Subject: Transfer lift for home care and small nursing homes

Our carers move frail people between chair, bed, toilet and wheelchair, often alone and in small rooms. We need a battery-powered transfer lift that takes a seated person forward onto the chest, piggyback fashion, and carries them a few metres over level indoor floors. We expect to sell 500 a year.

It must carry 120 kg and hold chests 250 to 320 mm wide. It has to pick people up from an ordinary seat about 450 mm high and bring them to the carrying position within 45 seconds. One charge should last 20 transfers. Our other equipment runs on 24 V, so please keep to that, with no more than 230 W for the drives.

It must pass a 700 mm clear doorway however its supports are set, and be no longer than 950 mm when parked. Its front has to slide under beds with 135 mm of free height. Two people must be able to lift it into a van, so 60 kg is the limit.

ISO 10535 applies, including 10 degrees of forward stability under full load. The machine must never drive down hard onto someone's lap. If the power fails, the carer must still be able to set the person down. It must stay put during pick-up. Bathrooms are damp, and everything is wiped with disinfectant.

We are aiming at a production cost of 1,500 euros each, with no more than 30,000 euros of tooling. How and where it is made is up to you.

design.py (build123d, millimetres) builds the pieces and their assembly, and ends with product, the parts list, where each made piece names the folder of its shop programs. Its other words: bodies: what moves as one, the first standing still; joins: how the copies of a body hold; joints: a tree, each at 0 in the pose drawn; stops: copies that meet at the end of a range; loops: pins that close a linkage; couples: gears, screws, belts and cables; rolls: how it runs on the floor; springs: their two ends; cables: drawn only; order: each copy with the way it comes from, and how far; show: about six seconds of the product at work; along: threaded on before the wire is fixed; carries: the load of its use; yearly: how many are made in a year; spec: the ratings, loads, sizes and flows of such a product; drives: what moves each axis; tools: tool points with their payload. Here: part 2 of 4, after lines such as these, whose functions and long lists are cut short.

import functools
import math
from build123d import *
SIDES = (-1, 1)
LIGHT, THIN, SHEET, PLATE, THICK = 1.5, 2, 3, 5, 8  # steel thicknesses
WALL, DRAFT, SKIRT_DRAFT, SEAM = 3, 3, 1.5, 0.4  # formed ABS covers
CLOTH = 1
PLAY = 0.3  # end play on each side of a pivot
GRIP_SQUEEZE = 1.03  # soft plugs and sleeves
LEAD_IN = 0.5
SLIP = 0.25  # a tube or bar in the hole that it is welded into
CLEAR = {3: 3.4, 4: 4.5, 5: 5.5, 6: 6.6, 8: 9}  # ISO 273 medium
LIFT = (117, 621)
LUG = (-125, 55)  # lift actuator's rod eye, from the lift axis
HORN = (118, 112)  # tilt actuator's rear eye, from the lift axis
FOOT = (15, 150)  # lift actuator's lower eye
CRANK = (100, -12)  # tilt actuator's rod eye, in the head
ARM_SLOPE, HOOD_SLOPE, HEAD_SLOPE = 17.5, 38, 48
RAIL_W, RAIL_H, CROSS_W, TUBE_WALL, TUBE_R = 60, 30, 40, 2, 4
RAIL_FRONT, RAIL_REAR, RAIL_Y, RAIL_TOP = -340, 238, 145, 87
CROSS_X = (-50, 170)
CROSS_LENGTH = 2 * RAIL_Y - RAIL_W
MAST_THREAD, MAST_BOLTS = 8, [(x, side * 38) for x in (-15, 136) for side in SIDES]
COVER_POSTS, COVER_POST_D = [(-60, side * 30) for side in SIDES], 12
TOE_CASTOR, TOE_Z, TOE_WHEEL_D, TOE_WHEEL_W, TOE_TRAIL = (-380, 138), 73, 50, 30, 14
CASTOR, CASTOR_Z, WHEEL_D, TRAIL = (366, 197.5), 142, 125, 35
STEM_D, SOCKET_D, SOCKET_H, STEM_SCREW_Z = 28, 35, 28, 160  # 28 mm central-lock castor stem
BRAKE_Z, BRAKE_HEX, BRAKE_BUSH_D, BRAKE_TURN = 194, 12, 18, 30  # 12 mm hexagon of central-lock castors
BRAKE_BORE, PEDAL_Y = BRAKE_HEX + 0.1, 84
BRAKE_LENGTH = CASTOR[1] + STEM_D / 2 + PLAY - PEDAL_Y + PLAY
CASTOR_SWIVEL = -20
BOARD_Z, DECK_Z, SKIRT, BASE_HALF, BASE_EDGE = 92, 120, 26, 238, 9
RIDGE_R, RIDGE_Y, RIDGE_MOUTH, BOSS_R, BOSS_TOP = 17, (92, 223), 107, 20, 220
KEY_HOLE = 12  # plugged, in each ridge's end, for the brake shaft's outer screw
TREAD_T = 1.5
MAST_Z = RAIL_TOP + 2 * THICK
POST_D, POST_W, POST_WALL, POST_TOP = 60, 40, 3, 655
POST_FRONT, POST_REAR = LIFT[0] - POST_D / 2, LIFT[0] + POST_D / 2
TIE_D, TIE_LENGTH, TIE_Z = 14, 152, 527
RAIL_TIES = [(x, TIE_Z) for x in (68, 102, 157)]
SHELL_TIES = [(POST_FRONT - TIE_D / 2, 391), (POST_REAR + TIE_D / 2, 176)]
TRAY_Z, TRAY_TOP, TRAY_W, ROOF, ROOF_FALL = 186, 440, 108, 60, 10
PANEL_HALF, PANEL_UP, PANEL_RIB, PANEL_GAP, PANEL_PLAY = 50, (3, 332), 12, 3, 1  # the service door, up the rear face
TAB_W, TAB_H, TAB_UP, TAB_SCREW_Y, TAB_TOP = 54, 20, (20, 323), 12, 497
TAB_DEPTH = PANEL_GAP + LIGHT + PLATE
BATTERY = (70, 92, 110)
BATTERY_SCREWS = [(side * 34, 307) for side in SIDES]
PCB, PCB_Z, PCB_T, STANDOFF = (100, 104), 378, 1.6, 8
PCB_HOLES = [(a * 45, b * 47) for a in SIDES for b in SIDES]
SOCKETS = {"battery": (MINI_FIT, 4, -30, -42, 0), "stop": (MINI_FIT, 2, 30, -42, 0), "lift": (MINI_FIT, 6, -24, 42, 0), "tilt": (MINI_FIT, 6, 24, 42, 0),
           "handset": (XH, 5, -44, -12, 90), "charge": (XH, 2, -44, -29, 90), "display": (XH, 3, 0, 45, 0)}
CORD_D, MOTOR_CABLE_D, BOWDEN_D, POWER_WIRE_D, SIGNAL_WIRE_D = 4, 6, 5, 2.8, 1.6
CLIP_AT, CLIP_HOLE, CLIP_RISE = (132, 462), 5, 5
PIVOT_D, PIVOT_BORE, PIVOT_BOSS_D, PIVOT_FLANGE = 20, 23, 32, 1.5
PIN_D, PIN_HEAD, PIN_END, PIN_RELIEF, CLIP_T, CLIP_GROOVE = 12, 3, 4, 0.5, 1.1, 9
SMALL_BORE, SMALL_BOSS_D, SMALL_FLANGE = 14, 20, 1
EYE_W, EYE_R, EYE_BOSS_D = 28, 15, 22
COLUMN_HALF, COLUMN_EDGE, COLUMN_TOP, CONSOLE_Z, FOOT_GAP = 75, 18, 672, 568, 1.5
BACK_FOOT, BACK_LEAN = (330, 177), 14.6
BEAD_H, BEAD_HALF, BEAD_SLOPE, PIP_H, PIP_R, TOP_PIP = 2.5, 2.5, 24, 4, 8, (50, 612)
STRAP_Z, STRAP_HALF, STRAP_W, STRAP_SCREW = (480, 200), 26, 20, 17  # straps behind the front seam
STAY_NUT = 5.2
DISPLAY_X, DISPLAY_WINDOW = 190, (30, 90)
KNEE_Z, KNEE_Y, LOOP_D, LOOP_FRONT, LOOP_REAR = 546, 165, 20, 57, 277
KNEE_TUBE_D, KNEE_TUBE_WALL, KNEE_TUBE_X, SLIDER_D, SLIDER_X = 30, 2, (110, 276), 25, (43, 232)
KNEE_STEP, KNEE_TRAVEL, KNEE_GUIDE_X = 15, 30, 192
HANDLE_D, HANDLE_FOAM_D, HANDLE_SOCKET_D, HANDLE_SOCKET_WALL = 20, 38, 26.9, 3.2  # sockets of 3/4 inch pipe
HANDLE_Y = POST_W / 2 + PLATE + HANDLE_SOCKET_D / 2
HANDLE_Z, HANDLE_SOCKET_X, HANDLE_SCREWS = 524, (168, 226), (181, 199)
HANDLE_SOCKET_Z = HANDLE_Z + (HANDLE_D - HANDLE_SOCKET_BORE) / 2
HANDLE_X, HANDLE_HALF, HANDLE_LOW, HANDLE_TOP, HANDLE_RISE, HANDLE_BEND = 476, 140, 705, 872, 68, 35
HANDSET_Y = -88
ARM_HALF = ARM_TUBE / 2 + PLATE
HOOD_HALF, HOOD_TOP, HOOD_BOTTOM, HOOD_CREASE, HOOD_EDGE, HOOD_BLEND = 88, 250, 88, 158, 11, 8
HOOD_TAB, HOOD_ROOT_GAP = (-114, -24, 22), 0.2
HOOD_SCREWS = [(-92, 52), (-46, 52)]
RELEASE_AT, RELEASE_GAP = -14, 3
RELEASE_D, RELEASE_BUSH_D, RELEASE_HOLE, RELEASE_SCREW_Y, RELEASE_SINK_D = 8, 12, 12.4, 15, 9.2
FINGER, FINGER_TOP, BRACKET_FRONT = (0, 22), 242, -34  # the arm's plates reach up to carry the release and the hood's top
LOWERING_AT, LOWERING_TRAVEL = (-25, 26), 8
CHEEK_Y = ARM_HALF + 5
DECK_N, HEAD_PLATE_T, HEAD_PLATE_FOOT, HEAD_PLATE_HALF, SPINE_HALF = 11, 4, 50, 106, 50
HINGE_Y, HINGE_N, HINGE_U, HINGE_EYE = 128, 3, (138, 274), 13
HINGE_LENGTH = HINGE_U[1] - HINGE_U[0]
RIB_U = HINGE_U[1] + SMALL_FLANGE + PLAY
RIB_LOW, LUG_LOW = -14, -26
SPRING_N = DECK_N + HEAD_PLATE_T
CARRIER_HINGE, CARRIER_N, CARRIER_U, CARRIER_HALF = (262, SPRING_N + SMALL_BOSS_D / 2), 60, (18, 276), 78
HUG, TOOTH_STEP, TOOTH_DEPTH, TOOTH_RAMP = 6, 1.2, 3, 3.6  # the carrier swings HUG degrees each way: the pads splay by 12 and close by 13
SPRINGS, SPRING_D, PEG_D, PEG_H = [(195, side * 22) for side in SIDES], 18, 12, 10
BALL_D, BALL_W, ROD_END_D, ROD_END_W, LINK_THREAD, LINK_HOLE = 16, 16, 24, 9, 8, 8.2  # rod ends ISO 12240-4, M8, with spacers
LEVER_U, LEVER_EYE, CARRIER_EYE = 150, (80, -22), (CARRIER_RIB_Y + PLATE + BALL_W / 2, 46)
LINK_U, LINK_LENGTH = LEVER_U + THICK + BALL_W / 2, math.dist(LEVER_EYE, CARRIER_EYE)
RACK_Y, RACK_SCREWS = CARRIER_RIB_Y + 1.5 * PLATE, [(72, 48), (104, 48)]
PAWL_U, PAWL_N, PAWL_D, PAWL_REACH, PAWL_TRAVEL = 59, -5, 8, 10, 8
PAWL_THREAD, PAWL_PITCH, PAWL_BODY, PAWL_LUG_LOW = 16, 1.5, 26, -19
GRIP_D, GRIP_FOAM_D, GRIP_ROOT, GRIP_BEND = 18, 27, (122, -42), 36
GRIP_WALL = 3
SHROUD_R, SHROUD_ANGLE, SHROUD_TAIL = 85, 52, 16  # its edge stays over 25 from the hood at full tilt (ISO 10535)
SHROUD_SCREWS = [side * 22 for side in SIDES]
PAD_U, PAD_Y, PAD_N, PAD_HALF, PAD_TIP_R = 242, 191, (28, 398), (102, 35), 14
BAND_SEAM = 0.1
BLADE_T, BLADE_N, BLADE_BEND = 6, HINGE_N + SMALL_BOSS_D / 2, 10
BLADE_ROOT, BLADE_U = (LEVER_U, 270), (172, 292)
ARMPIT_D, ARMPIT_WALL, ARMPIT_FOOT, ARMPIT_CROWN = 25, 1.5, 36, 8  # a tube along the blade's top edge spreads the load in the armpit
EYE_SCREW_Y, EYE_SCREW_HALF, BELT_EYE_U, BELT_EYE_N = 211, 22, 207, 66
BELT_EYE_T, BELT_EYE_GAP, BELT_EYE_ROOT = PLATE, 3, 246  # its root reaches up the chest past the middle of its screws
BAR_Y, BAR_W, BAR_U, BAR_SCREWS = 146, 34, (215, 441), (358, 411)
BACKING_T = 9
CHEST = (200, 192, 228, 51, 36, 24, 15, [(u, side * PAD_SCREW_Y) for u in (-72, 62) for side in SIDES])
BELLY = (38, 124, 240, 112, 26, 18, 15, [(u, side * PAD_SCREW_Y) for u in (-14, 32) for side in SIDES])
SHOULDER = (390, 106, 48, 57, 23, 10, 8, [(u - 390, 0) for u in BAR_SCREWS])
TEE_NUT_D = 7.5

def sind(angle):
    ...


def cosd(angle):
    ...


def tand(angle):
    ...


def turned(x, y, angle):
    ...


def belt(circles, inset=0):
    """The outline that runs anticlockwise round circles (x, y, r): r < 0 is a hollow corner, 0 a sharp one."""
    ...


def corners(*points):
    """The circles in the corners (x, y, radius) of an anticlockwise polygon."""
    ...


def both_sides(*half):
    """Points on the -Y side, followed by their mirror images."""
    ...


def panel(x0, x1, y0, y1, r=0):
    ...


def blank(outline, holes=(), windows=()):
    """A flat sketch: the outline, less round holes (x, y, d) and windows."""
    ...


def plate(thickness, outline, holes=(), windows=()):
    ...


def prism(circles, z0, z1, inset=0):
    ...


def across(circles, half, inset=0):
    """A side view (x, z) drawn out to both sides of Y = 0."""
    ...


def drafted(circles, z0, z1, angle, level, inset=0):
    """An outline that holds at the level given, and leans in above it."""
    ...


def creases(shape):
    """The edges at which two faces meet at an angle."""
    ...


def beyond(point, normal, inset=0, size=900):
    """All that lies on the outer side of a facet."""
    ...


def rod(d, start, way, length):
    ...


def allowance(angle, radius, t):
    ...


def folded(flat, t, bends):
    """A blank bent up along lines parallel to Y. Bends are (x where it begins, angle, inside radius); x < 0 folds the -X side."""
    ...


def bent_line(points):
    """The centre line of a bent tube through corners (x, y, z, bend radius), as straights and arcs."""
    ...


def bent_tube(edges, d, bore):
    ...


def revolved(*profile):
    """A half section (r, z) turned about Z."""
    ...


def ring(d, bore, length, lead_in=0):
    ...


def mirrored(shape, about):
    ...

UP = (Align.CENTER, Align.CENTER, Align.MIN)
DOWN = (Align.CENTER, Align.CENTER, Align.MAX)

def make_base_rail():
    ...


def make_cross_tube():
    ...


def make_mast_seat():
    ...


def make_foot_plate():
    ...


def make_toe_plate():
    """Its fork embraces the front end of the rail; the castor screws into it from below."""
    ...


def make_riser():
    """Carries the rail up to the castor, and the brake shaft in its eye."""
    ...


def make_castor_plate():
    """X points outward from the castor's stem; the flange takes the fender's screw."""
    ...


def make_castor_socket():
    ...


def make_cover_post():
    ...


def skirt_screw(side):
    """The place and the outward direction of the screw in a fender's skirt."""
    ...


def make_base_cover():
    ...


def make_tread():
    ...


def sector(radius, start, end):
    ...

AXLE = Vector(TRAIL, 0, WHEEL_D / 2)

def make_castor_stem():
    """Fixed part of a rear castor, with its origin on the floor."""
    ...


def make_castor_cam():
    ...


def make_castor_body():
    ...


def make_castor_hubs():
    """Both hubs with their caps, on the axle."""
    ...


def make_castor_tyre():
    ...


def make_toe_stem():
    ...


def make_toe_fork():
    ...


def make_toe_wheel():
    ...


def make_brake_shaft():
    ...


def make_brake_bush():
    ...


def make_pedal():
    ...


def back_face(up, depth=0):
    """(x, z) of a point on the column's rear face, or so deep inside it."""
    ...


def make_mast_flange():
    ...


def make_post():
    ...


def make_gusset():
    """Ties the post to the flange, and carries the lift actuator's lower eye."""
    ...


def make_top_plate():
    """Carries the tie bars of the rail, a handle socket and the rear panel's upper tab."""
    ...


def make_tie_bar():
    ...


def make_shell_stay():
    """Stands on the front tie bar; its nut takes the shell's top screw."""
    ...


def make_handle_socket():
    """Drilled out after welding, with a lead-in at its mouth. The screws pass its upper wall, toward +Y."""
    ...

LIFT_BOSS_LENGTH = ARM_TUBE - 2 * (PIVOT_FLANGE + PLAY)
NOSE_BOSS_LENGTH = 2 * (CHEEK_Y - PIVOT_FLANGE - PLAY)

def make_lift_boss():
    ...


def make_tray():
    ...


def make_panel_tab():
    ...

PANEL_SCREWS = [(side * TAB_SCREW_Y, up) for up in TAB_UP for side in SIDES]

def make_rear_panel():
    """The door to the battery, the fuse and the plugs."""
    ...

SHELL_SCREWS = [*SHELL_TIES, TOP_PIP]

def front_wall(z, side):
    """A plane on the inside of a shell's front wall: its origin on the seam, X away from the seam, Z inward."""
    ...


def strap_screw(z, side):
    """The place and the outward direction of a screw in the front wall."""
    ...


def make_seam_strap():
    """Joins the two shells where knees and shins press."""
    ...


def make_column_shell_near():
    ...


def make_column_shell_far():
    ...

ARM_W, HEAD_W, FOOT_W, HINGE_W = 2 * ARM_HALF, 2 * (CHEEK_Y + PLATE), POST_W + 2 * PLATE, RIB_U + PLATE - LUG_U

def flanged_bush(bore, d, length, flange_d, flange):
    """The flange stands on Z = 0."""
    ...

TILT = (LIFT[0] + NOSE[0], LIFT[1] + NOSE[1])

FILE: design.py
LIFT_EYE = Vector(LIFT[0] + LUG[0], 0, LIFT[1] + LUG[1])
LIFT_BASE = Vector(FOOT[0], 0, FOOT[1])
TILT_BASE = Vector(LIFT[0] + HORN[0], 0, LIFT[1] + HORN[1])
HEAD = Location((TILT[0], 0, TILT[1]), (0, -HEAD_SLOPE, 0))
TILT_EYE = (HEAD * Pos(CRANK[0], 0, CRANK[1])).position
LIFT_WAY, TILT_WAY = (LIFT_EYE - LIFT_BASE).normalized(), (TILT_EYE - TILT_BASE).normalized()
LIFT_CASE = Plane(LIFT_BASE, x_dir=LIFT_WAY, z_dir=LIFT_WAY.cross(Vector(0, 1, 0))).location
TILT_CASE = Plane(TILT_BASE, x_dir=TILT_WAY, z_dir=Vector(0, 1, 0).cross(TILT_WAY)).location
HOOD = Location((LIFT[0], 0, LIFT[1]), (90, 0, -HOOD_SLOPE))
RELEASE = Location((LIFT[0], 0, LIFT[1]), (0, HOOD_SLOPE, 0)) * Pos(RELEASE_AT, 0, HOOD_TOP + RELEASE_GAP)
RELEASE_SEAT = FINGER_TOP - HOOD_TOP - RELEASE_GAP
LOWERING = LIFT_CASE * Location((75, *LOWERING_AT), (0, 90, 0))
ROD_D, GUIDE_D = 28, 42


def make_lift_actuator():
    """Gear-train type: gearbox, parallel motor, guide tube, and the abutment of the lowering cable."""
    lowering = LIFT_CASE.inverse() * LOWERING
    with BuildPart() as part:
        add(across([(0, 0, EYE_R), (30, -EYE_R, 0), (30, EYE_R, 0)], POST_W / 2 - PLAY))
        extrude(Plane.YZ.offset(27) * belt([(0, 0, 30), (0, 58, 33)]), 48, dir=(1, 0, 0))
        extrude(Plane.YZ.offset(105) * belt([(0, 0, 12), (*LOWERING_AT, 5)]), 5, dir=(1, 0, 0))
        add([rod(GUIDE_D, (70, 0, 0), (1, 0, 0), 325), rod(60, (70, 0, 58), (1, 0, 0), 125), rod(46, (190, 0, 58), (1, 0, 0), 15)])
        add([rod(ROD_D + 0.2, (85, 0, 0), (1, 0, 0), 320), rod(PIN_D + 0.05, (0, -30, 0), (0, 1, 0), 60)], mode=Mode.SUBTRACT)
        add([lowering * rod(5.1, (0, 0, -20), (0, 0, 1), 56), lowering * rod(8.2, (0, 0, -20), (0, 0, 1), 3 + LOWERING_TRAVEL)], mode=Mode.SUBTRACT)
    return part.part


def make_lowering_pin():
    """Pulled out, it lets the load run the lift actuator down against its brake."""
    return revolved((0, -20), (4, -20), (4, -17), (2.5, -17), (2.5, 10), (0, 10))


def actuator_rod(length):
    with BuildPart() as part:
        add([rod(ROD_D, (0, 0, 0), (-1, 0, 0), length), rod(2 * EYE_R, (0, -EYE_W / 2, 0), (0, 1, 0), EYE_W)])
        add(rod(PIN_D + 0.05, (0, -30, 0), (0, 1, 0), 60), mode=Mode.SUBTRACT)
    return part.part


def make_tilt_actuator():
    """Worm type: gear housing, motor across it, and guide tube."""
    with BuildPart() as part:
        add(across([(0, 0, EYE_R), (24, -EYE_R, 0), (24, EYE_R, 0)], EYE_W / 2))
        add(across(corners((18, -25, 8), (98, -25, 8), (98, 25, 8), (80, 60, 10), (18, 60, 10)), 22))
        add([rod(GUIDE_D, (90, 0, 0), (1, 0, 0), 150), rod(54, (62, -28, 48), (0, 1, 0), 102)])
        add([rod(ROD_D + 0.2, (95, 0, 0), (1, 0, 0), 160), rod(PIN_D + 0.05, (0, -30, 0), (0, 1, 0), 60)], mode=Mode.SUBTRACT)
    return part.part


RELEASE_HUB, RELEASE_TURN = 8, 60
RELEASE_SQUARE, RELEASE_HEAD = 12, 5
RELEASE_CRANK = 9  # pulled toward the carer, the lever draws in LOWERING_TRAVEL of cable
RELEASE_OUTLET = (28, -RELEASE_CRANK, RELEASE_SEAT - 9)
PADDLE = [(11, 4, 75, 15, 8), (22, 20, 45, 16, 10), (42, 35, 33, 25, 9), (62, 46, 28, 31, 7)]  # sections: y, z, rise, width, thickness


def make_release_unit():
    """Winds in the lowering cable; its bush stands through the bracket and locates the hood's top."""
    with BuildPart() as part:
        add(prism(panel(-18, 18, -22, 22, 5), RELEASE_SEAT - 18, RELEASE_SEAT))
        add([rod(RELEASE_BUSH_D, (0, 0, RELEASE_SEAT), (0, 0, 1), 9), rod(8, RELEASE_OUTLET, (-1, 0, 0), 12)])
        add([rod(RELEASE_D + 0.1, (0, 0, 0), (0, 0, -1), 27), prism(sector(10, -15 - RELEASE_TURN, 15), -25.1, -18.9)], mode=Mode.SUBTRACT)
        add([rod(4, (0, side * RELEASE_SCREW_Y, RELEASE_SEAT), (0, 0, -1), 10) for side in SIDES], mode=Mode.SUBTRACT)
    return part.part


def make_release_shaft():
    with BuildPart() as part:
        Box(RELEASE_SQUARE, RELEASE_SQUARE, RELEASE_HEAD, align=UP)
        add([rod(RELEASE_D, (0, 0, 0), (0, 0, -1), 26.8), prism(sector(RELEASE_CRANK, -15, 15), -25, -19)])
        add(rod(4, (0, 0, RELEASE_HEAD), (0, 0, -1), 10), mode=Mode.SUBTRACT)
    return part.part


def make_release_lever():
    """A disc on the shaft's square, and a paddle that rises toward +Y."""
    with BuildPart() as part:
        Cylinder(18, RELEASE_HUB, align=UP)
        fillet(part.faces().sort_by(Axis.Z)[-1].edges(), 3)
        loft([Plane((0, y, z), x_dir=(1, 0, 0), z_dir=(0, cosd(rise), sind(rise))) * belt(panel(-w / 2, w / 2, -t / 2, t / 2, 2.5))
              for y, z, rise, w, t in PADDLE])
        Box(RELEASE_SQUARE + 0.3, RELEASE_SQUARE + 0.3, RELEASE_HEAD, align=UP, mode=Mode.SUBTRACT)
        Cylinder(CLEAR[4] / 2, RELEASE_HUB, align=UP, mode=Mode.SUBTRACT)
    return part.part


# ---------------------------------------------------------------- arm hood: X along its slope, Y up from the arm, Z outward
HOOD_SIDE = corners((-215, HOOD_BOTTOM), (80, HOOD_BOTTOM), (121, 150), (88, HOOD_TOP), (-215, HOOD_TOP))
HOOD_TRIM = corners((-176, HOOD_BOTTOM - 2, 9), (HOOD_TAB[0], HOOD_BOTTOM - 2, 9), (HOOD_TAB[0], HOOD_TAB[2], 3), (HOOD_TAB[1], HOOD_TAB[2], 9),
                    (HOOD_TAB[1], HOOD_BOTTOM - 2, 9), (40, HOOD_BOTTOM - 2, 9), (60, 50), (150, 50), (150, 280), (-75, 280))
HOOD_RELEASE_SLOT = panel(RELEASE_AT - RELEASE_HOLE / 2, RELEASE_AT + RELEASE_HOLE / 2, HOOD_TOP - 15, HOOD_TOP + 15)


@functools.cache
def hood_form(inset):
    tab = ARM_HALF + WALL
    walls = [(a, Vector(b[1] - a[1], a[0] - b[0]).normalized()) for a, b in zip(HOOD_SIDE, HOOD_SIDE[1:] + HOOD_SIDE[:1])]
    with BuildPart() as pad:
        add(drafted(panel(-230, 14, 0, 120, HOOD_BLEND + 2), -8, tab - inset, DRAFT, 0, inset))
        fillet(pad.faces().sort_by(Axis.Z)[-1].edges(), HOOD_BLEND - 2 - inset)
    with BuildPart() as part:
        add(prism(panel(-260, 160, 40, 300), -8, HOOD_HALF - inset))
        add([beyond((a[0], a[1], 0), out * cosd(DRAFT) + Vector(0, 0, sind(DRAFT)), inset) for a, out in walls], mode=Mode.SUBTRACT)
        add(beyond((58, 118, HOOD_HALF), (0.7, -0.1, 0.7), inset), mode=Mode.SUBTRACT)
        fillet([e for e in part.edges() if (e @ 0.5).Z > -7], HOOD_EDGE - inset)
        chine = beyond((0, HOOD_CREASE, HOOD_HALF), (0, tab - HOOD_HALF, HOOD_CREASE - HOOD_BOTTOM - 8), inset)
        add(chine.intersect(beyond((-7, HOOD_CREASE, HOOD_HALF), (-0.32, -0.55, 0.77), inset)), mode=Mode.SUBTRACT)
        fillet([e for e in creases(part.part) if (e @ 0.5).Z > 0], HOOD_BLEND - inset)
        add(pad.part)
    return part.part


@functools.cache
def make_hood_near():
    """The hood is formed in two halves, which are welded into one shell in a jig, with hot air and rod, and dressed flush"""
    with BuildPart() as part:
        add(hood_form(0))
        add(hood_form(WALL), mode=Mode.SUBTRACT)
        add(prism(HOOD_TRIM, HOOD_ROOT_GAP / 2, 100), mode=Mode.INTERSECT)
        add([prism(HOOD_RELEASE_SLOT, -1, RELEASE_HOLE / 2), *(rod(CLEAR[4], (s, w, 20), (0, 0, 1), 20) for s, w in HOOD_SCREWS)], mode=Mode.SUBTRACT)
    return part.part


def make_hood_far():
    return mirrored(make_hood_near(), Plane.XY)


# ---------------------------------------------------------------- head frame
def make_cheek():
    outline = [(0, 0, 24), (*GRIP_ROOT, 18), (RIB_U, RIB_LOW, 0), (RIB_U, DECK_N, 0), (46, DECK_N + 40, -40)]
    return plate(PLATE, outline, [(0, 0, PIVOT_D), (*CRANK, PIN_D), (*GRIP_ROOT, GRIP_D + SLIP)])


def make_head_plate():
    """A spine on the cheeks, with wings over the hinge lugs, on which the carrier's ribs land."""
    y, root, wing = -HEAD_PLATE_HALF, -SPINE_HALF, LEVER_U - 4
    outline = corners(*both_sides((HEAD_PLATE_FOOT, root), (102, root, 10), (122, y, 8), (wing, y, 5), (wing, root, 10), (232, root, 10), (248, -64, 5), (RIB_U, -64)))
    return plate(HEAD_PLATE_T, outline, windows=[panel(64, 118, -24, 24, 10), panel(150, 178, -24, 24, 10), panel(212, 242, -24, 24, 10)])


def make_head_rib():
    """Sketched as (y, n)."""
    outline = [(-HINGE_Y, HINGE_N, HINGE_EYE), (-100, RIB_LOW + 20, 20), (100, RIB_LOW + 20, 20),
               (HINGE_Y, HINGE_N, HINGE_EYE), (110, SPRING_N + 20, -20), (-110, SPRING_N + 20, -20)]
    return plate(PLATE, outline, [(side * HINGE_Y, HINGE_N, PIN_D) for side in SIDES] + [(y, 0, 4) for y in SHROUD_SCREWS])


def make_hinge_lug():
    root = CHEEK_Y + PLATE
    return plate(PLATE, [(root, LUG_LOW, 0), (HINGE_Y, HINGE_N, HINGE_EYE), (111, DECK_N + 8, -8), (root, DECK_N, 0)], [(HINGE_Y, HINGE_N, PIN_D)])


def make_head_web():
    """Ties the two hinge lugs together between the cheeks"""
    return plate(PLATE, panel(-CHEEK_Y, CHEEK_Y, LUG_LOW, DECK_N))


def make_pawl_lug():
    """Sketched as (y, n)"""
    root, end = CHEEK_Y + PLATE, RACK_Y + 15
    return plate(THICK, corners((root, PAWL_LUG_LOW), (end, PAWL_LUG_LOW, 8), (end, DECK_N, 12), (root, DECK_N)), [(RACK_Y, PAWL_N, PAWL_THREAD)])


def grip_line(side):
    u, n = GRIP_ROOT
    return [(u, side * CHEEK_Y, n), (u, side * 152, n, GRIP_BEND), (326, side * 200, -102, GRIP_BEND), (343, side * 268, -72)]


def make_grip_near():
    return bent_tube(bent_line(grip_line(-1)), GRIP_D, GRIP_D - 2 * GRIP_WALL)


def make_grip_far():
    return mirrored(make_grip_near(), Plane.XZ)


def grip_foam():
    """A sleeve with one closed end; X lies along its long straight and it bends toward +Y, so that both sides take the same."""
    long, _, short = bent_line(grip_line(-1))[2:]
    angle = (long % 0).get_angle(short % 0)
    reach = GRIP_BEND * tand(angle / 2)
    x, y = turned(short.length + reach, 0, angle)
    edges = bent_line([(0, 0, 0), (long.length + reach, 0, 0, GRIP_BEND), (long.length + reach + x, y, 0)])
    with BuildPart() as part:
        with Locations(Plane(edges[-1] @ 1, z_dir=edges[-1] % 1)):
            Cylinder(GRIP_FOAM_D / 2, 6, align=UP)
        fillet(part.faces().sort_by(Axis((0, 0, 0), edges[-1] % 1))[-1].edges(), 5)
        add(bent_tube(edges, GRIP_FOAM_D, GRIP_D / GRIP_SQUEEZE))
    return part.part


def grip_foam_place(side):
    long, _, short = bent_line(grip_line(side))[2:]
    return HEAD * Plane(long @ 0, x_dir=long % 0, z_dir=(long % 0).cross(short % 0)).location


SHROUD_TOP = 34
SHROUD_BEND = (SHROUD_TOP - RIB_LOW + 1, SHROUD_ANGLE, SHROUD_R)


def shroud_blank():
    """X runs back from its edge by the chest cushion."""
    end = SHROUD_BEND[0] + allowance(SHROUD_ANGLE, SHROUD_R, WALL) + SHROUD_TAIL
    return blank(corners(*both_sides((0, -112, 5), (75, -104, 160), (end, -78, 15))), [(SHROUD_TOP, y, CLEAR[4]) for y in SHROUD_SCREWS])


def make_shroud():
    with BuildPart() as part:
        add(folded(shroud_blank(), WALL, [SHROUD_BEND]))
    return part.part


# ---------------------------------------------------------------- carrier and clamps
def swung(u, n, angle):
    """A point of the carrier, turned about its hinge; a positive angle closes the hug."""
    du, dn = turned(u - CARRIER_HINGE[0], n - CARRIER_HINGE[1], angle)
    return CARRIER_HINGE[0] + du, CARRIER_HINGE[1] + dn


def make_carrier():
    screws = [(pad[0] + u, v, CLEAR[6]) for pad in (CHEST, BELLY) for u, v in pad[-1]]
    return plate(PLATE, panel(CARRIER_U[0] - 4, CARRIER_U[1], -CARRIER_HALF, CARRIER_HALF, 10), screws,
                 [panel(a, b, -48, 48, 15) for a, b in ((28, 97), (109, 182), (208, 262))])


def make_carrier_rib():
    """Sketched as (u, n). Its straight lower edge lands on the head plate, which limits the squeeze."""
    landing = [(*swung(u, SPRING_N + 10, -HUG), 10) for u in (66, LEVER_U + 4)]
    outline = [(CARRIER_U[0], CARRIER_N, 0), (CARRIER_U[0], CARRIER_N - 5, 0), *landing, (215, -2, -38), (*CARRIER_HINGE, 12), (CARRIER_U[1] - 2, CARRIER_N, 0)]
    return plate(PLATE, outline, [(*CARRIER_HINGE, PIN_D), (LINK_U, CARRIER_EYE[1], LINK_HOLE), *((u, n, 6) for u, n in RACK_SCREWS)])


def make_rack():
    """Sketched as (u, n). Its teeth run past the pawl as the hug closes, and hold it closed; its toe stops the opening."""
    u, n, steps = PAWL_U + PAWL_REACH, PAWL_N - PAWL_D / 2, round(HUG / TOOTH_STEP)
    tooth = [(u - TOOTH_RAMP, n + TOOTH_RAMP), (u, n), (u - TOOTH_DEPTH, n)]
    teeth = [swung(*point, k * TOOTH_STEP) for k in range(-steps, steps + 1) for point in tooth]
    toe = [(*swung(a, PAWL_LUG_LOW - down, HUG), r) for a, down, r in ((u - 1, 0, 1), (PAWL_U - 6, 0, 1), (PAWL_U - 6, 8, 3), (u + 17, 8, 6))]
    (low, level), (high, _) = RACK_SCREWS
    head = [(u + 13, 20, 30), (high + 9, level - 9, 4), (high + 9, level + 9, 4), (low - 9, level + 9, 4)]
    return plate(PLATE, corners(*teeth, *toe, *head), [(*at, CLEAR[6]) for at in RACK_SCREWS])


def make_pawl_body():
    """Z runs from the lug's face, away from the rack."""
    with BuildPart() as part:
        Cylinder(PAWL_THREAD / 2, PAWL_BODY, align=UP)
        with BuildSketch(Plane.XY.offset(PAWL_BODY)):
            RegularPolygon(9.5, 6, major_radius=False)
        extrude(amount=8)
        add([rod(PAWL_D + 0.05, (0, 0, 0), (0, 0, 1), PAWL_BODY + 8), rod(12, (0, 0, 8), (0, 0, 1), 4 + PAWL_TRAVEL)], mode=Mode.SUBTRACT)
    return part.part


def make_pawl():
    """The plunger's pin and knob; its chamfer faces +X."""
    r, tip, knob = PAWL_D / 2, 0.15 - PAWL_REACH, PAWL_BODY + 8.1
    with BuildPart() as part:
        add(revolved((0, tip + 0.3), (r, tip + 0.3), (r, 8), (5.9, 8), (5.9, 12), (r, 12), (r, knob), (9, knob), (9, knob + 10),
                     (15.5, knob + 14), (15.5, knob + 18), (11, knob + 21), (0, knob + 22)))
        add(beyond((-r, 0, tip), (1, 0, -1), size=40), mode=Mode.SUBTRACT)
    return part.part


SPRING_WIRE, SPRING_FREE, SPRING_COILS = 1.6, 70, 7


def make_carrier_spring():
    return ring(SPRING_D, SPRING_D - 2 * SPRING_WIRE, CARRIER_N - SPRING_N)


def make_spring_peg():
    with BuildPart() as part:
        Cylinder(PEG_D / 2, PEG_H, align=UP)
    return part.part


def make_clamp_link():
    """A female rod end at the origin, with its eye along X, and a male one screwed into it and locked, with its eye along Y."""
    top = Vector(0, 0, LINK_LENGTH)
    with BuildPart() as part:
        add([rod(ROD_END_D, (-ROD_END_W / 2, 0, 0), (1, 0, 0), ROD_END_W), rod(ROD_END_D, top - (0, ROD_END_W / 2, 0), (0, 1, 0), ROD_END_W)])
        add([rod(LINK_THREAD, (0, 0, 10), (0, 0, 1), LINK_LENGTH - 20), rod(12.5, (0, 0, 13), (0, 0, 1), 23), Pos(0, 0, 36) * nut(LINK_THREAD - 1, 13, 4)])
        with Locations((0, 0, 0), top):
            Sphere(BALL_D / 2 + 0.03, mode=Mode.SUBTRACT)
    return part.part


def make_link_ball():
    with BuildPart() as part:
        Sphere(BALL_D / 2)
        Cylinder(5.5, BALL_W)
        Hole(LINK_THREAD / 2 + 0.03)
    return part.part


def make_hinge_tube():
    return ring(SMALL_BOSS_D, SMALL_BORE, HINGE_LENGTH, LEAD_IN)


BLADE_FOLD = (PAD_Y - BLADE_T / 2 - HINGE_Y - BLADE_BEND, 90, BLADE_BEND)
BLADE_TIP = PAD_N[1] - 24
BLADE_KNEE = (60, 110)  # where its lower edge draws in
ARMPIT_U, ARMPIT_LENGTH = BLADE_U[1] + ARMPIT_D / 2, BLADE_TIP - ARMPIT_CROWN - ARMPIT_FOOT


def make_clamp_lever():
    """Sketched as (y, n); it cradles the hinge tube and stiffens the blade as far as its fold."""
    y, n, r, fold = HINGE_Y, HINGE_N, SMALL_BOSS_D / 2, HINGE_Y + BLADE_FOLD[0]
    outline = [(*LEVER_EYE, 11), (y, n - 1, r + 9), (fold, BLADE_N - 6, 0), (fold, BLADE_N, 0), (y + r, BLADE_N, 0), (y, n, -r), (y - r, BLADE_N - 3, 0)]
    return plate(THICK, outline, [(*LEVER_EYE, LINK_THREAD)])


def blade_blank():
    """X runs outward from the hinge, and on toward the pad's tip; Y runs up the chest."""
    flat = lambda n: BLADE_FOLD[0] + allowance(90, BLADE_BEND, BLADE_T) + n - BLADE_N - BLADE_BEND - BLADE_T
    low, high = BLADE_U
    outline = corners((-8, BLADE_ROOT[0], 3), (flat(BLADE_KNEE[0]), BLADE_ROOT[0], 10), (flat(BLADE_KNEE[1]), low, 10), (flat(BLADE_TIP), low, 20),
                      (flat(BLADE_TIP), high, 4), (BLADE_FOLD[0] - 6, high, 8), (18, BLADE_ROOT[1], 8), (-8, BLADE_ROOT[1], 3))
    near = corners((flat(95), low + 30, 18), (flat(225), low + 16, 14), (flat(225), high - 12, 14), (flat(95), high - 20, 18))
    return blank(outline, windows=[near, panel(flat(239), flat(BLADE_TIP - 14), low + 14, high - 10, 12)])


@functools.cache
def make_clamp_blade_near():
    with BuildPart() as part:
        add(folded(blade_blank(), BLADE_T, [BLADE_FOLD]))
    return part.part


def make_clamp_blade_far():
    return mirrored(make_clamp_blade_near(), Plane.XZ)


def make_armpit_tube():
    return ring(ARMPIT_D, ARMPIT_D - 2 * ARMPIT_WALL, ARMPIT_LENGTH)


def make_shoulder_bar():
    r = BAR_W / 2
    return plate(THICK, [(BAR_U[0], -r, 0), (BAR_U[1] - r, 0, r), (BAR_U[0], r, 0)], [(u, 0, CLEAR[6]) for u in BAR_SCREWS])


# A side pad's own axes: X up the chest from its middle, Y outward from the blade, Z as in the head
EYE_TAB_HALF, EYE_TAB_REACH = EYE_SCREW_HALF + 8, EYE_SCREW_Y - PAD_Y + 7
EYE_SCREWS = [(side * EYE_SCREW_HALF, EYE_SCREW_Y - PAD_Y) for side in SIDES]
PAD_SECTION = corners(*both_sides((PAD_HALF[0], 21, 17), (35, PAD_HALF[1], 80), (-35, PAD_HALF[1], 80), (-PAD_HALF[0], 21, 17)))


def make_eye_tab():
    return plate(PLATE, corners((-EYE_TAB_HALF, BLADE_T / 2), (EYE_TAB_HALF - 2, BLADE_T / 2), (EYE_TAB_HALF, EYE_TAB_REACH, 5), (-EYE_TAB_HALF, EYE_TAB_REACH, 5)),
                 [(x, y, 5) for x, y in EYE_SCREWS])


BELT_EYE_BEND = (PAD_HALF[1] + BELT_EYE_GAP - BELT_EYE_T, 90, BELT_EYE_T)


def belt_eye_blank():
    """X runs outward from the pad's middle and on up its outer face."""
    start, u, root = BELT_EYE_BEND[0] + allowance(90, BELT_EYE_T, BELT_EYE_T), BELT_EYE_U - PAD_U, BELT_EYE_ROOT - PAD_U
    eye, inner = start + BELT_EYE_N - PAD_N[0] - BELT_EYE_T + CLOTH, EYE_SCREWS[0][1] - 7
    edge = BELT_EYE_BEND[0] - 4
    outline = [(inner + 4, u - 10, 4), (start + 1, u - 20, -6), (eye, u, 21), (start + 1, root - 6, 6), (edge + 3, root + 3, -3),
               (edge - 4, EYE_TAB_HALF - 4, 4), (inner + 4, EYE_TAB_HALF - 4, 4)]
    return blank(outline, [(eye + 3, u, 21), *((y, x, CLEAR[5]) for x, y in EYE_SCREWS)])


@functools.cache
def make_belt_eye_near():
    with BuildPart() as part:
        add(folded(belt_eye_blank(), BELT_EYE_T, [BELT_EYE_BEND]))
    return part.part


def make_belt_eye_far():
    return mirrored(make_belt_eye_near(), Plane.XZ)


# ---------------------------------------------------------------- cushions
def band_seam(outline):
    """The middle of the straight that lies lowest on the chest: X runs on anticlockwise, Z inward."""
    straight = min((e for e in belt(outline).edges().filter_by(GeomType.LINE) if e.length > 10), key=lambda e: (round((e @ 0.5).X), (e @ 0.5).Y))
    inward = -(straight @ 0.5).normalized()
    return Plane(straight @ 0.5, x_dir=inward.cross(Vector(0, 0, 1)), z_dir=inward)


def band(outline, z0, z1):
    """A strip of cloth, wrapped round an outline and closed by a seam."""
    with BuildPart() as part:
        add(prism(outline, z0, z1))
        add([prism(outline, z0, z1, CLOTH), band_seam(outline) * Box(BAND_SEAM, 4 * z1, 4 * CLOTH, mode=Mode.PRIVATE)], mode=Mode.SUBTRACT)
    return part.part


def crowned(outline, z0, z1, crown, inset):
    with BuildPart() as part:
        add(prism(outline, z0, z1 - inset, inset))
        fillet(part.faces().sort_by(Axis.Z)[-1].edges(), crown - inset)
    return part.part


def crown_panel(outline, top, crown):
    """The shallow panel that is sewn to a band's upper edge."""
    seam = top - crown - CLOTH
    with BuildPart() as part:
        add(crowned(outline, seam, top, crown, 0))
        add(crowned(outline, seam - CLOTH, top, crown, CLOTH), mode=Mode.SUBTRACT)
    return part.part


SIDE_PAD_SEAM = PAD_N[1] - PAD_TIP_R - CLOTH


def make_side_pad_cover():
    return band(PAD_SECTION, PAD_N[0], SIDE_PAD_SEAM)


def make_side_pad_cap():
    return crown_panel(PAD_SECTION, PAD_N[1], PAD_TIP_R)


def side_pad_beds():
    """For the blade, its tube and the belt eye's tab; the tab's lies on both sides, so that both pads take the same foam."""
    foot, root, low, tube = PAD_N[0] - 5, BLADE_ROOT[0] - PAD_U - 1, BLADE_U[0] - PAD_U - 1, ARMPIT_U - PAD_U
    blade = corners((root, foot), (tube, foot), (tube, BLADE_TIP + 1), (low, BLADE_TIP + 1), (low, BLADE_KNEE[1] + 1), (root, BLADE_KNEE[0] + 1))
    return [across(blade, BLADE_T / 2), rod(ARMPIT_D, (tube, 0, foot), (0, 0, 1), BLADE_TIP + 1 - foot),
            prism(panel(-EYE_TAB_HALF - 2, EYE_TAB_HALF + 2, -PAD_HALF[1] - 2, PAD_HALF[1] + 2), foot, PAD_N[0] + PLATE + 3)]


def make_side_pad_foam():
    """Moulded in one piece, and pushed on over the blade."""
    with BuildPart() as part:
        add(crowned(PAD_SECTION, *PAD_N, PAD_TIP_R, CLOTH))
        add(side_pad_beds(), mode=Mode.SUBTRACT)
    return part.part


def make_side_pad_panel():
    """One of two like halves that close the cover round the blade and the belt eye's tab."""
    gap = 0.5
    with BuildPart() as part:
        add(prism(PAD_SECTION, 0, CLOTH))
        split(bisect_by=Plane.XZ, keep=Keep.BOTTOM)
        add([prism(panel(a - gap, b + gap, -y - gap, y + gap), -1, 2)
             for a, b, y in ((BLADE_ROOT[0] - PAD_U, BLADE_U[1] - PAD_U, BLADE_T / 2), (-EYE_TAB_HALF, EYE_TAB_HALF, EYE_TAB_REACH))], mode=Mode.SUBTRACT)
    return part.part


def cushion_plan(pad):
    _, length, width, _, corner, *_ = pad
    return panel(-length / 2, length / 2, -width / 2, width / 2, corner)


def cushion_cover(pad):
    """The cushion's back lies on Z = 0."""
    return crown_panel(cushion_plan(pad), pad[3], pad[5])


def cushion_band(pad):
    return band(cushion_plan(pad), CLOTH, pad[3] - pad[5] - CLOTH)


def cushion_hem(pad):
    """Sewn to the band's lower edge, and fastened under the board."""
    with BuildPart() as part:
        add(prism(cushion_plan(pad), 0, CLOTH))
        add(prism(cushion_plan(pad), 0, CLOTH, pad[6]), mode=Mode.SUBTRACT)
    return part.part


def cushion_foam(pad):
    return crowned(cushion_plan(pad), BACKING_T, pad[3], pad[5], CLOTH)


def cushion_board(pad):
    """Rebated for the cover's hem, drilled for tee nuts."""
    with BuildPart() as part:
        add([prism(cushion_plan(pad), CLOTH, BACKING_T, CLOTH), prism(cushion_plan(pad), 0, CLOTH, pad[6])])
        with Locations(*pad[-1]):
            Cylinder(TEE_NUT_D / 2, 3 * BACKING_T, mode=Mode.SUBTRACT)
    return part.part


def make_chest_cover():
    return cushion_cover(CHEST)


def make_chest_band():
    return cushion_band(CHEST)


def make_chest_hem():
    return cushion_hem(CHEST)


def make_chest_foam():
    return cushion_foam(CHEST)


def make_chest_board():
    return cushion_board(CHEST)


def make_belly_cover():
    return cushion_cover(BELLY)


def make_belly_band():
    return cushion_band(BELLY)


def make_belly_hem():
    return cushion_hem(BELLY)


def make_belly_foam():
    return cushion_foam(BELLY)


def make_belly_board():
    return cushion_board(BELLY)


def make_shoulder_cover():
    return cushion_cover(SHOULDER)


def make_shoulder_band():
    return cushion_band(SHOULDER)


def make_shoulder_hem():
    return cushion_hem(SHOULDER)


def make_shoulder_foam():
    return cushion_foam(SHOULDER)


def make_shoulder_board():
    return cushion_board(SHOULDER)


# ---------------------------------------------------------------- electrics
def make_controller():
    """X runs across the column, Y up"""
    return plate(PCB_T, panel(-PCB[0] / 2, PCB[0] / 2, -PCB[1] / 2, PCB[1] / 2, 3), [(x, y, 3.2) for x, y in PCB_HOLES])


def make_battery():
    """It stands on the tray's shelf, with its ear against the web"""
    deep, wide, high = BATTERY
    with BuildPart() as part:
        Box(deep, wide, high, align=(Align.MIN, Align.CENTER, Align.MIN))
        fillet(part.edges().filter_by(Axis.Y), 4)
        add(prism(panel(0, 3, -wide / 2, wide / 2), high - 10, high + 16))
        add([rod(CLEAR[4], (-1, y, z - TRAY_Z - THIN), (1, 0, 0), 5) for y, z in BATTERY_SCREWS], mode=Mode.SUBTRACT)
    return part.part


def header_size(name):
    """Half its length, half its depth, and its height alone and mated."""
    (pitch, rows, ends, depth, height, mated), ways, *_ = SOCKETS[name]
    return (pitch * (ways / rows - 1) + ends) / 2, depth / 2, height, mated


def socket(name):
    """A shrouded header: a key rib inside, a ramp for the plug's latch outside."""
    x, y, height, _ = header_size(name)
    with BuildPart() as part:
        add(prism(panel(-x, x, -y, y), 0, height))
        add(prism(panel(0.7 - x, x - 0.7, 0.7 - y, y - 0.7), 2, height), mode=Mode.SUBTRACT)
        add(prism(panel(-0.4, 0.4, -y, 1.5 - y), 0, height))
        extrude(Plane.YZ * belt(corners((y, height - 3), (y + 0.8, height - 3), (y, height - 0.5))), 1.7, both=True)
    return part.part


def plug(name):
    x, y, height, mated = header_size(name)
    latch = corners((y + 0.2, height - 3.1), (y + 0.9, height - 4.5), (y + 1.7, height - 4.5), (y + 1.7, mated),
                    (y, mated), (y, mated - 1), (y + 0.9, mated - 1), (y + 0.9, height - 3.1))
    with BuildPart() as part:
        add([prism(panel(0.75 - x, x - 0.75, 0.75 - y, y - 0.75), 2.1, height), prism(panel(-x, x, -y, y), height, mated)])
        add(prism(panel(-0.5, 0.5, -y, 1.6 - y), 0, height), mode=Mode.SUBTRACT)
        extrude(Plane.YZ * belt(latch), 1.7, both=True)
    return part.part


STOP_TRAVEL = 4


def make_stop_switch():
    """The panel's face is Z = 0."""
    return revolved((0, -38), (9.5, -38), (9.5, -14), (11, -14), (11, 0), (22, 0), (22, 5), (15, 7),
                    (5.05, 7), (5.05, 0), (7.1, 0), (7.1, -3 - STOP_TRAVEL), (0, -3 - STOP_TRAVEL))


def make_stop_button():
    return revolved((0, -3), (7, -3), (7, 0), (5, 0), (5, 12), (15, 12), (15, 20), (20, 21), (20, 30), (18, 32), (0, 33))

def make_display():
    """Its bezel lies on Z = 0, and four sprung catches reach under the shells."""
    x, y = DISPLAY_WINDOW[0] / 2, DISPLAY_WINDOW[1] / 2
    with BuildPart() as part:
        add([prism(panel(-x - 3, x + 3, -y - 3, y + 3, 3), 0, 2), prism(panel(-x + 0.2, x - 0.2, -y + 0.2, y - 0.2), -16, 0)])
        add(prism(panel(-x + 4, x - 4, -y + 8, y - 8, 1.5), 1.4, 3), mode=Mode.SUBTRACT)
        for side in SIDES:
            add(prism(panel(*sorted((side * (x - 2.7), side * x)), -16, 16), -14, 0), mode=Mode.SUBTRACT)
            catch = corners(*[(side * a, z) for a, z in ((x - 1.4, -14), (x - 0.2, -14), (x - 0.2, -8), (x + 0.6, -3.9), (x - 1.4, -3.9))][::side])
            add([Pos(0, 9 * k, 0) * across(catch, 5) for k in SIDES])
    return part.part


def make_handset():
    """From the middle of the handle's bar, which its spring hook grips."""
    r = HANDLE_FOAM_D / 2
    with BuildPart() as part:
        extrude(Plane.YZ.offset(r) * belt(corners((-19, -88, 12), (19, -88, 12), (25, 40, 14), (-25, 40, 14))), 20, dir=(1, 0, 0))
        fillet(part.faces().filter_by(Axis.X).edges(), 4)
        with Locations(*(Plane((r + 20, side * 10, z), z_dir=(1, 0, 0)) for z in (22, 0, -22) for side in SIDES)):
            Cylinder(7, 2)
        with BuildSketch(Plane.XZ):
            Circle(r + 3)
            Circle(r - 0.5, mode=Mode.SUBTRACT)
            Polygon((0, 0), (-40, -12), (-40, -40), (40, -40), (40, -12), align=None, mode=Mode.SUBTRACT)
        extrude(amount=8, both=True)
        add(rod(8, (r + 10, 0, -86), (0, 0, -1), 14))
    return part.part


# ---------------------------------------------------------------- standard parts
def button_screw(size, length):
    d, k = {3: (5.6, 2.4), 4: (7.6, 2.2), 5: (9.5, 2.75), 6: (10.5, 3.3), 8: (14, 4.4)}[size]
    with BuildPart() as part:
        add(revolved((0, -length), (size / 2, -length), (size / 2, 0), (d / 2, 0), (d / 2, 0.15 * k), (0.45 * d, 0.4 * k), (0.2 * d, k), (0, k)))
        with BuildSketch(Plane.XY.offset(k)):
            RegularPolygon(0.3 * size, 6, major_radius=False)
        extrude(amount=-0.6 * k, mode=Mode.SUBTRACT)
    return part.part


def cap_screw(size, length, head):
    return revolved((0, -length), (size / 2, -length), (size / 2, 0), (head / 2, 0), (head / 2, size), (0, size))


def countersunk_screw(size, length):
    return revolved((0, -length), (size / 2, -length), (size / 2, -0.62 * size), (1.12 * size, 0), (0, 0))


def nut(size, flats, height, collar=0):
    with BuildPart() as part:
        with BuildSketch():
            RegularPolygon(flats / 2, 6, major_radius=False)
        extrude(amount=height)
        Cylinder(0.45 * flats, height + collar, align=UP)
        Cylinder(size / 2, height + collar, align=UP, mode=Mode.SUBTRACT)
    return part.part


def e_clip():
    """Open toward +X."""
    with BuildPart() as part:
        add(ring(18.5, CLIP_GROOVE, CLIP_T))
        add(prism(panel(0, 12, -3.8, 3.8), -1, 2), mode=Mode.SUBTRACT)
    return part.part


def handset_socket():
    """For an M12 plug of IEC 61076-2-101; the panel's face is Z = 0"""
    with BuildPart() as part:
        add(nut(12, 19, 4))
        add(revolved((0, -14), (8, -14), (8, 0), (6, 0), (6, -5), (0, -5)))
    return part.part


def cord_plug():
    """Its thread points to -Z"""
    return revolved((0, -8), (6, -8), (6, 0), (7.5, 0), (7.5, 10), (6.5, 10), (6.5, 26), (3.5, 36), (0, 36))


def blanking_plug():
    """Its head stands on Z = 0, and its barb springs out behind the wall."""
    r = KEY_HOLE / 2
    return revolved((0, 1.2), (r, 1.2), (r + 1.5, 0.4), (r + 1.5, 0), (r - 0.1, 0), (r - 0.1, -WALL - 0.1), (r + 0.4, -WALL - 0.1),
                    (r - 0.5, -WALL - 2), (r - 1.1, -WALL - 2), (r - 1.1, 0), (0, 0))


def post_cap():
    with BuildPart() as part:
        add(prism(panel(-POST_D / 2, POST_D / 2, -POST_W / 2, POST_W / 2, 2 * POST_WALL), 0, 3))
        fillet(part.faces().sort_by(Axis.Z)[-1].edges(), 2)
        add(prism(panel(-POST_D / 2, POST_D / 2, -POST_W / 2, POST_W / 2, 2 * POST_WALL), -12, 0, POST_WALL - 0.25))
    return part.part


def cable_clip():
    """Its stem points to -Z, with a barb that springs out behind the post's wall; the cable runs along X."""
    with BuildPart() as part:
        add([prism(panel(-4, 4, -5, 5), 0, 2 * CLIP_RISE), rod(CLIP_HOLE - 0.2, (0, 0, 0), (0, 0, -1), POST_WALL + 1)])
        with Locations((0, 0, -POST_WALL - 0.1)):
            Cone(CLIP_HOLE / 2 - 1, CLIP_HOLE / 2 + 0.6, 5, align=DOWN)
        add([rod(MOTOR_CABLE_D + 0.4, (-5, 0, CLIP_RISE), (1, 0, 0), 10), prism(panel(-5, 5, -2, 2), CLIP_RISE, 3 * CLIP_RISE)], mode=Mode.SUBTRACT)
    return part.part


def tee_nut():
    return revolved((3, -8), (TEE_NUT_D / 2, -8), (TEE_NUT_D / 2, 0), (9.5, 0), (9.5, 1.2), (3, 1.2))


def clinch_nut():
    return revolved((2, -0.9), (2.7, -0.9), (2.7, 0), (3.95, 0), (3.95, 2), (2, 2))


def charge_socket():
    """For a 5.5 x 2.1 barrel plug"""
    return revolved((0, -13), (3.25, -13), (3.25, -8), (4, -8), (4, 0), (5, 0), (5, 2), (2.8, 2), (2.8, -7), (0, -7))


# ---------------------------------------------------------------- places
def facing(origin, z_dir, x_dir=None):
    return Plane(origin, x_dir=x_dir, z_dir=z_dir).location


def upright(y, thickness, x=0, z=0):
    """For a piece sketched as (x, z), or turned about Z: its middle at y."""
    return Location((x, y + thickness / 2, z), (90, 0, 0))


def lengthwise(x, y, z):
    """Z along the product's X, Y up."""
    return facing((x, y, z), (1, 0, 0), (0, 1, 0))


def outward(side, x, y, z):
    return facing((x, side * y, z), (0, side, 0), (1, 0, 0))


def flat_on(side, z, thickness):
    """For a plate sketched on the far side: the near one is turned over."""
    return Pos(0, 0, z) if side > 0 else Location((0, 0, z + thickness), (180, 0, 0))


def in_rib_plane(side, u, thickness=PLATE):
    """For a plate of the head sketched as (y, n), from u upward."""
    return HEAD * facing((u + thickness * (side < 0), 0, 0), (side, 0, 0), (0, side, 0))


def on_panel(up, depth=PANEL_GAP, out=1):
    x, z = back_face(up, depth)
    return facing((x, 0, z), Vector(cosd(BACK_LEAN), 0, sind(BACK_LEAN)) * out, (-sind(BACK_LEAN), 0, cosd(BACK_LEAN)))


def rear_castor(side):
    return Location((CASTOR[0], side * CASTOR[1], 0), (0, 0, CASTOR_SWIVEL))


def toe_castor(side):
    return Pos(TOE_CASTOR[0], side * TOE_CASTOR[1], 0)


def side_pad(side):
    return HEAD * Pos(PAD_U, side * PAD_Y, 0)


def cushion(pad):
    return HEAD * Pos(pad[0], 0, CARRIER_N + PLATE)


def shoulder(side):
    return HEAD * Pos(SHOULDER[0], side * BAR_Y, BLADE_N + BLADE_T + THICK)


def knee_cup(side):
    return facing((SLIDER_X[0] - PLATE, side * KNEE_Y, KNEE_Z), (-1, 0, 0), (0, -1, 0))


def clamp_link(side):
    way = (0, side * (CARRIER_EYE[0] - LEVER_EYE[0]), CARRIER_EYE[1] - LEVER_EYE[1])
    return HEAD * facing((LINK_U, side * LEVER_EYE[0], LEVER_EYE[1]), way, (1, 0, 0))


def lever_ball(side):
    return HEAD * lengthwise(LINK_U, side * LEVER_EYE[0], LEVER_EYE[1])


def carrier_ball(side):
    return HEAD * outward(side, LINK_U, *CARRIER_EYE)


def pin_across(x, z, width):
    """Head on the near side."""
    return facing((x, -width / 2, z), (0, 1, 0), (0, 0, 1))


ARM = Pos(LIFT[0], 0, LIFT[1])
FLIP = Rot(180, 0, 0)
LIFT_PIVOT, TILT_PIVOT = pin_across(*LIFT, ARM_W), pin_across(*TILT, HEAD_W)
FOOT_PIN, CRANK_PIN = pin_across(*FOOT, FOOT_W), pin_across(TILT_EYE.X, TILT_EYE.Z, HEAD_W)
ARM_PINS = [pin_across(p.X, p.Z, ARM_W) for p in (LIFT_EYE, TILT_BASE)]
HINGE_PINS = [*(HEAD * facing((RIB_U + PLATE, side * HINGE_Y, HINGE_N), (-1, 0, 0), (0, 0, 1)) for side in SIDES), HEAD * pin_across(*CARRIER_HINGE, HINGE_W)]
SHIMS = [FOOT_PIN * Pos(0, 0, FOOT_W), *(p * Pos(0, 0, ARM_W) for p in ARM_PINS), CRANK_PIN * Pos(0, 0, HEAD_W), *(p * Pos(0, 0, HINGE_W) for p in HINGE_PINS)]
PIVOT_ENDS = [LIFT_PIVOT * Pos(0, 0, ARM_W + 2 * PLAY), TILT_PIVOT * Pos(0, 0, HEAD_W + 2 * PLAY)]
BRAKE_ENDS = [place for s in SIDES for place in (outward(s, CASTOR[0], PEDAL_Y - PLAY + BRAKE_LENGTH, BRAKE_Z),
                                                 outward(s, CASTOR[0], PEDAL_Y - PLAY, BRAKE_Z) * FLIP)]
PAWL = HEAD * facing((PAWL_U, RACK_Y, PAWL_N), (-1, 0, 0), (0, 0, 1))
STAY_Y = COLUMN_HALF + PIP_H - WALL - STAY_NUT
DOOR = on_panel(0, out=-1) * Rot(0, 0, -90)
KNEE_GUIDES = [Pos(KNEE_GUIDE_X, s * KNEE_Y, KNEE_Z - KNEE_TUBE_D / 2) * FLIP for s in SIDES]
CUSHIONS = [(cushion(CHEST), CHEST), (cushion(BELLY), BELLY), *((shoulder(s), SHOULDER) for s in SIDES)]
TEE_NUTS = [place * Pos(u, y, 0) for place, pad in CUSHIONS for u, y in pad[-1]]
BOARD = lengthwise(POST_REAR + STANDOFF, 0, PCB_Z)
HEADERS = {name: BOARD * Location((x, y, PCB_T), (0, 0, turn)) for name, (_, _, x, y, turn) in SOCKETS.items()}
CABLE_CLIPS = [outward(s, CLIP_AT[0], POST_W / 2, CLIP_AT[1]) for s in SIDES]
HANDSET = Pos(HANDLE_X, HANDSET_Y, HANDLE_LOW)
DISPLAY = Pos(DISPLAY_X, 0, CONSOLE_Z)

if __name__ == "__main__":
    m4x8, m5x10, m6x12, m6x16 = button_screw(4, 8), button_screw(5, 10), button_screw(6, 12), button_screw(6, 16)
    base_rail, cross_tube, foot_plate, toe_plate, riser = make_base_rail(), make_cross_tube(), make_foot_plate(), make_toe_plate(), make_riser()
    pivot_bush, small_bush = flanged_bush(PIVOT_D + 0.03, PIVOT_BORE, 16.5, 30, PIVOT_FLANGE), flanged_bush(PIN_D + 0.03, SMALL_BORE, 12, 20, SMALL_FLANGE)
    assembly = Compound(children=[
        *[lengthwise(RAIL_FRONT, s * RAIL_Y, RAIL_TOP - RAIL_H / 2) * base_rail for s in SIDES],  # Base rail
        *[upright(0, CROSS_LENGTH, x, RAIL_TOP - RAIL_H / 2) * cross_tube for x in CROSS_X],  # Cross tube
        Pos(0, 0, RAIL_TOP) * make_mast_seat(),  # Mast seat-1
        *[flat_on(s, RAIL_TOP, THIN) * foot_plate for s in SIDES],  # Foot plate
        *[flat_on(s, TOE_Z, THICK) * toe_plate for s in SIDES],  # Toe plate
        *[upright(s * (RAIL_Y + k * (RAIL_W + PLATE) / 2), PLATE) * riser for s in SIDES for k in SIDES],  # Riser
        *[Location((CASTOR[0], s * CASTOR[1], CASTOR_Z), (0, 0, 90 * s)) * make_castor_plate() for s in SIDES],  # Castor plate
        *[Pos(CASTOR[0], s * CASTOR[1], CASTOR_Z + PLATE) * make_castor_socket() for s in SIDES],  # Castor socket
        *[Pos(x, y, RAIL_TOP) * make_cover_post() for x, y in COVER_POSTS],  # Cover post
        Pos(0, 0, 0) * make_base_cover(),  # Base cover-1
        *[flat_on(s, BOARD_Z, TREAD_T) * make_tread() for s in SIDES],  # Tread
        *[Pos(x, y, DECK_Z) * m5x10 for x, y in COVER_POSTS],  # Cover screw
        *[facing(*skirt_screw(s)) * m5x10 for s in SIDES],  # Cover screw
        *[outward(s, CASTOR[0], RIDGE_Y[1], BRAKE_Z) * blanking_plug() for s in SIDES],  # Ridge plug
        *[Pos(CASTOR[0], s * CASTOR[1], 0) * make_castor_stem() for s in SIDES],  # Castor stem
        *[Pos(CASTOR[0], s * CASTOR[1], BRAKE_Z) * make_castor_cam() for s in SIDES],  # Castor cam
        *[rear_castor(s) * make_castor_body() for s in SIDES],  # Castor body
        *[rear_castor(s) * Location(AXLE, (90, 0, 0)) * make_castor_hubs() for s in SIDES],  # Castor hubs
        *[rear_castor(s) * Location(AXLE, (90 * k, 0, 0)) * make_castor_tyre() for s in SIDES for k in SIDES],  # Castor tyre
        *[lengthwise(CASTOR[0] + SOCKET_D / 2, s * CASTOR[1], STEM_SCREW_Z) * m6x12 for s in SIDES],  # Stem screw
        *[toe_castor(s) * make_toe_stem() for s in SIDES],  # Toe castor stem
        *[toe_castor(s) * make_toe_fork() for s in SIDES],  # Toe castor fork
        *[toe_castor(s) * Location((TOE_TRAIL, 0, TOE_WHEEL_D / 2), (90, 0, 0)) * make_toe_wheel() for s in SIDES],  # Toe castor wheel
        *[outward(s, CASTOR[0], PEDAL_Y - PLAY, BRAKE_Z) * make_brake_shaft() for s in SIDES],  # Brake shaft
        *[outward(s, CASTOR[0], PEDAL_Y + THICK + PLAY, BRAKE_Z) * make_brake_bush() for s in SIDES],  # Brake bush
        *[upright(s * (PEDAL_Y + THICK / 2), THICK, CASTOR[0], BRAKE_Z) * make_pedal() for s in SIDES],  # Pedal
        *[place * ring(18, 6.4, 1.6) for place in BRAKE_ENDS],  # Brake washer
        *[place * Pos(0, 0, 1.6) * m6x12 for place in BRAKE_ENDS],  # Brake screw

        Pos(0, 0, MAST_Z - THICK) * make_mast_flange(),  # Mast flange-1
        Pos(LIFT[0], 0, MAST_Z) * make_post(),  # Post-1
        *[upright(s * (POST_W + PLATE) / 2, PLATE) * make_gusset() for s in SIDES],  # Gusset
        *[upright(s * (POST_W + PLATE) / 2, PLATE) * make_top_plate() for s in SIDES],  # Top plate
        *[upright(0, TIE_LENGTH, x, z) * make_tie_bar() for x, z in RAIL_TIES + SHELL_TIES],  # Tie bar
        *[lengthwise(HANDLE_SOCKET_X[0], s * HANDLE_Y, HANDLE_SOCKET_Z) * make_handle_socket() for s in SIDES],  # Handle socket
        upright(0, LIFT_BOSS_LENGTH, *LIFT) * make_lift_boss(),  # Lift boss-1
        *[upright(s * (STAY_Y - SHEET / 2), SHEET) * make_shell_stay() for s in SIDES],  # Shell stay
        *[outward(s, TOP_PIP[0], STAY_Y, TOP_PIP[1]) * nut(6, 10, STAY_NUT) for s in SIDES],  # Stay nut
        facing((POST_REAR, 0, PCB_Z), (1, 0, 0), (0, 0, -1)) * make_tray(),  # Tray-1
        *[on_panel(up, TAB_DEPTH) * make_panel_tab() for up in TAB_UP],  # Panel tab
        DOOR * make_rear_panel(),  # Rear panel-1
        *[on_panel(up) * Pos(0, y, 0) * m4x8 for y, up in PANEL_SCREWS],  # Panel screw
        *[Pos(x, y, MAST_Z) * cap_screw(MAST_THREAD, 16, 13) for x, y in MAST_BOLTS],  # Mast bolt
        Pos(LIFT[0], 0, POST_TOP) * post_cap(),  # Post cap-1
        *[place * cable_clip() for place in CABLE_CLIPS],  # Cable clip
        *[outward(s, x, length / 2, z) * pivot_bush for (x, z), length in ((LIFT, LIFT_BOSS_LENGTH), (TILT, NOSE_BOSS_LENGTH)) for s in SIDES],  # Pivot bush
        upright(0, 0) * make_column_shell_near(),  # Column shell near-1
        upright(0, 0) * make_column_shell_far(),  # Column shell far-1
        *[outward(s, x, COLUMN_HALF + PIP_H, z) * m6x16 for s in SIDES for x, z in SHELL_SCREWS],  # Shell screw
        *[front_wall(z, -1).location * Location((STRAP_HALF, 0, 0), (0, 0, 180)) * make_seam_strap() for z in STRAP_Z],  # Seam strap
        *[facing(*strap_screw(z, s)) * m4x8 for s in SIDES for z in STRAP_Z],  # Strap screw

        *[lengthwise(POST_REAR, y, PCB_Z + z) * ring(4.2, 3, STANDOFF) for y, z in PCB_HOLES],  # Standoff
        BOARD * make_controller(),  # Controller-1
        *[BOARD * Pos(x, y, PCB_T) * button_screw(3, 6) for x, y in PCB_HOLES],  # Board screw
        HEADERS["battery"] * socket("battery"),  # Battery header-1
        HEADERS["battery"] * plug("battery"),  # Battery plug-1
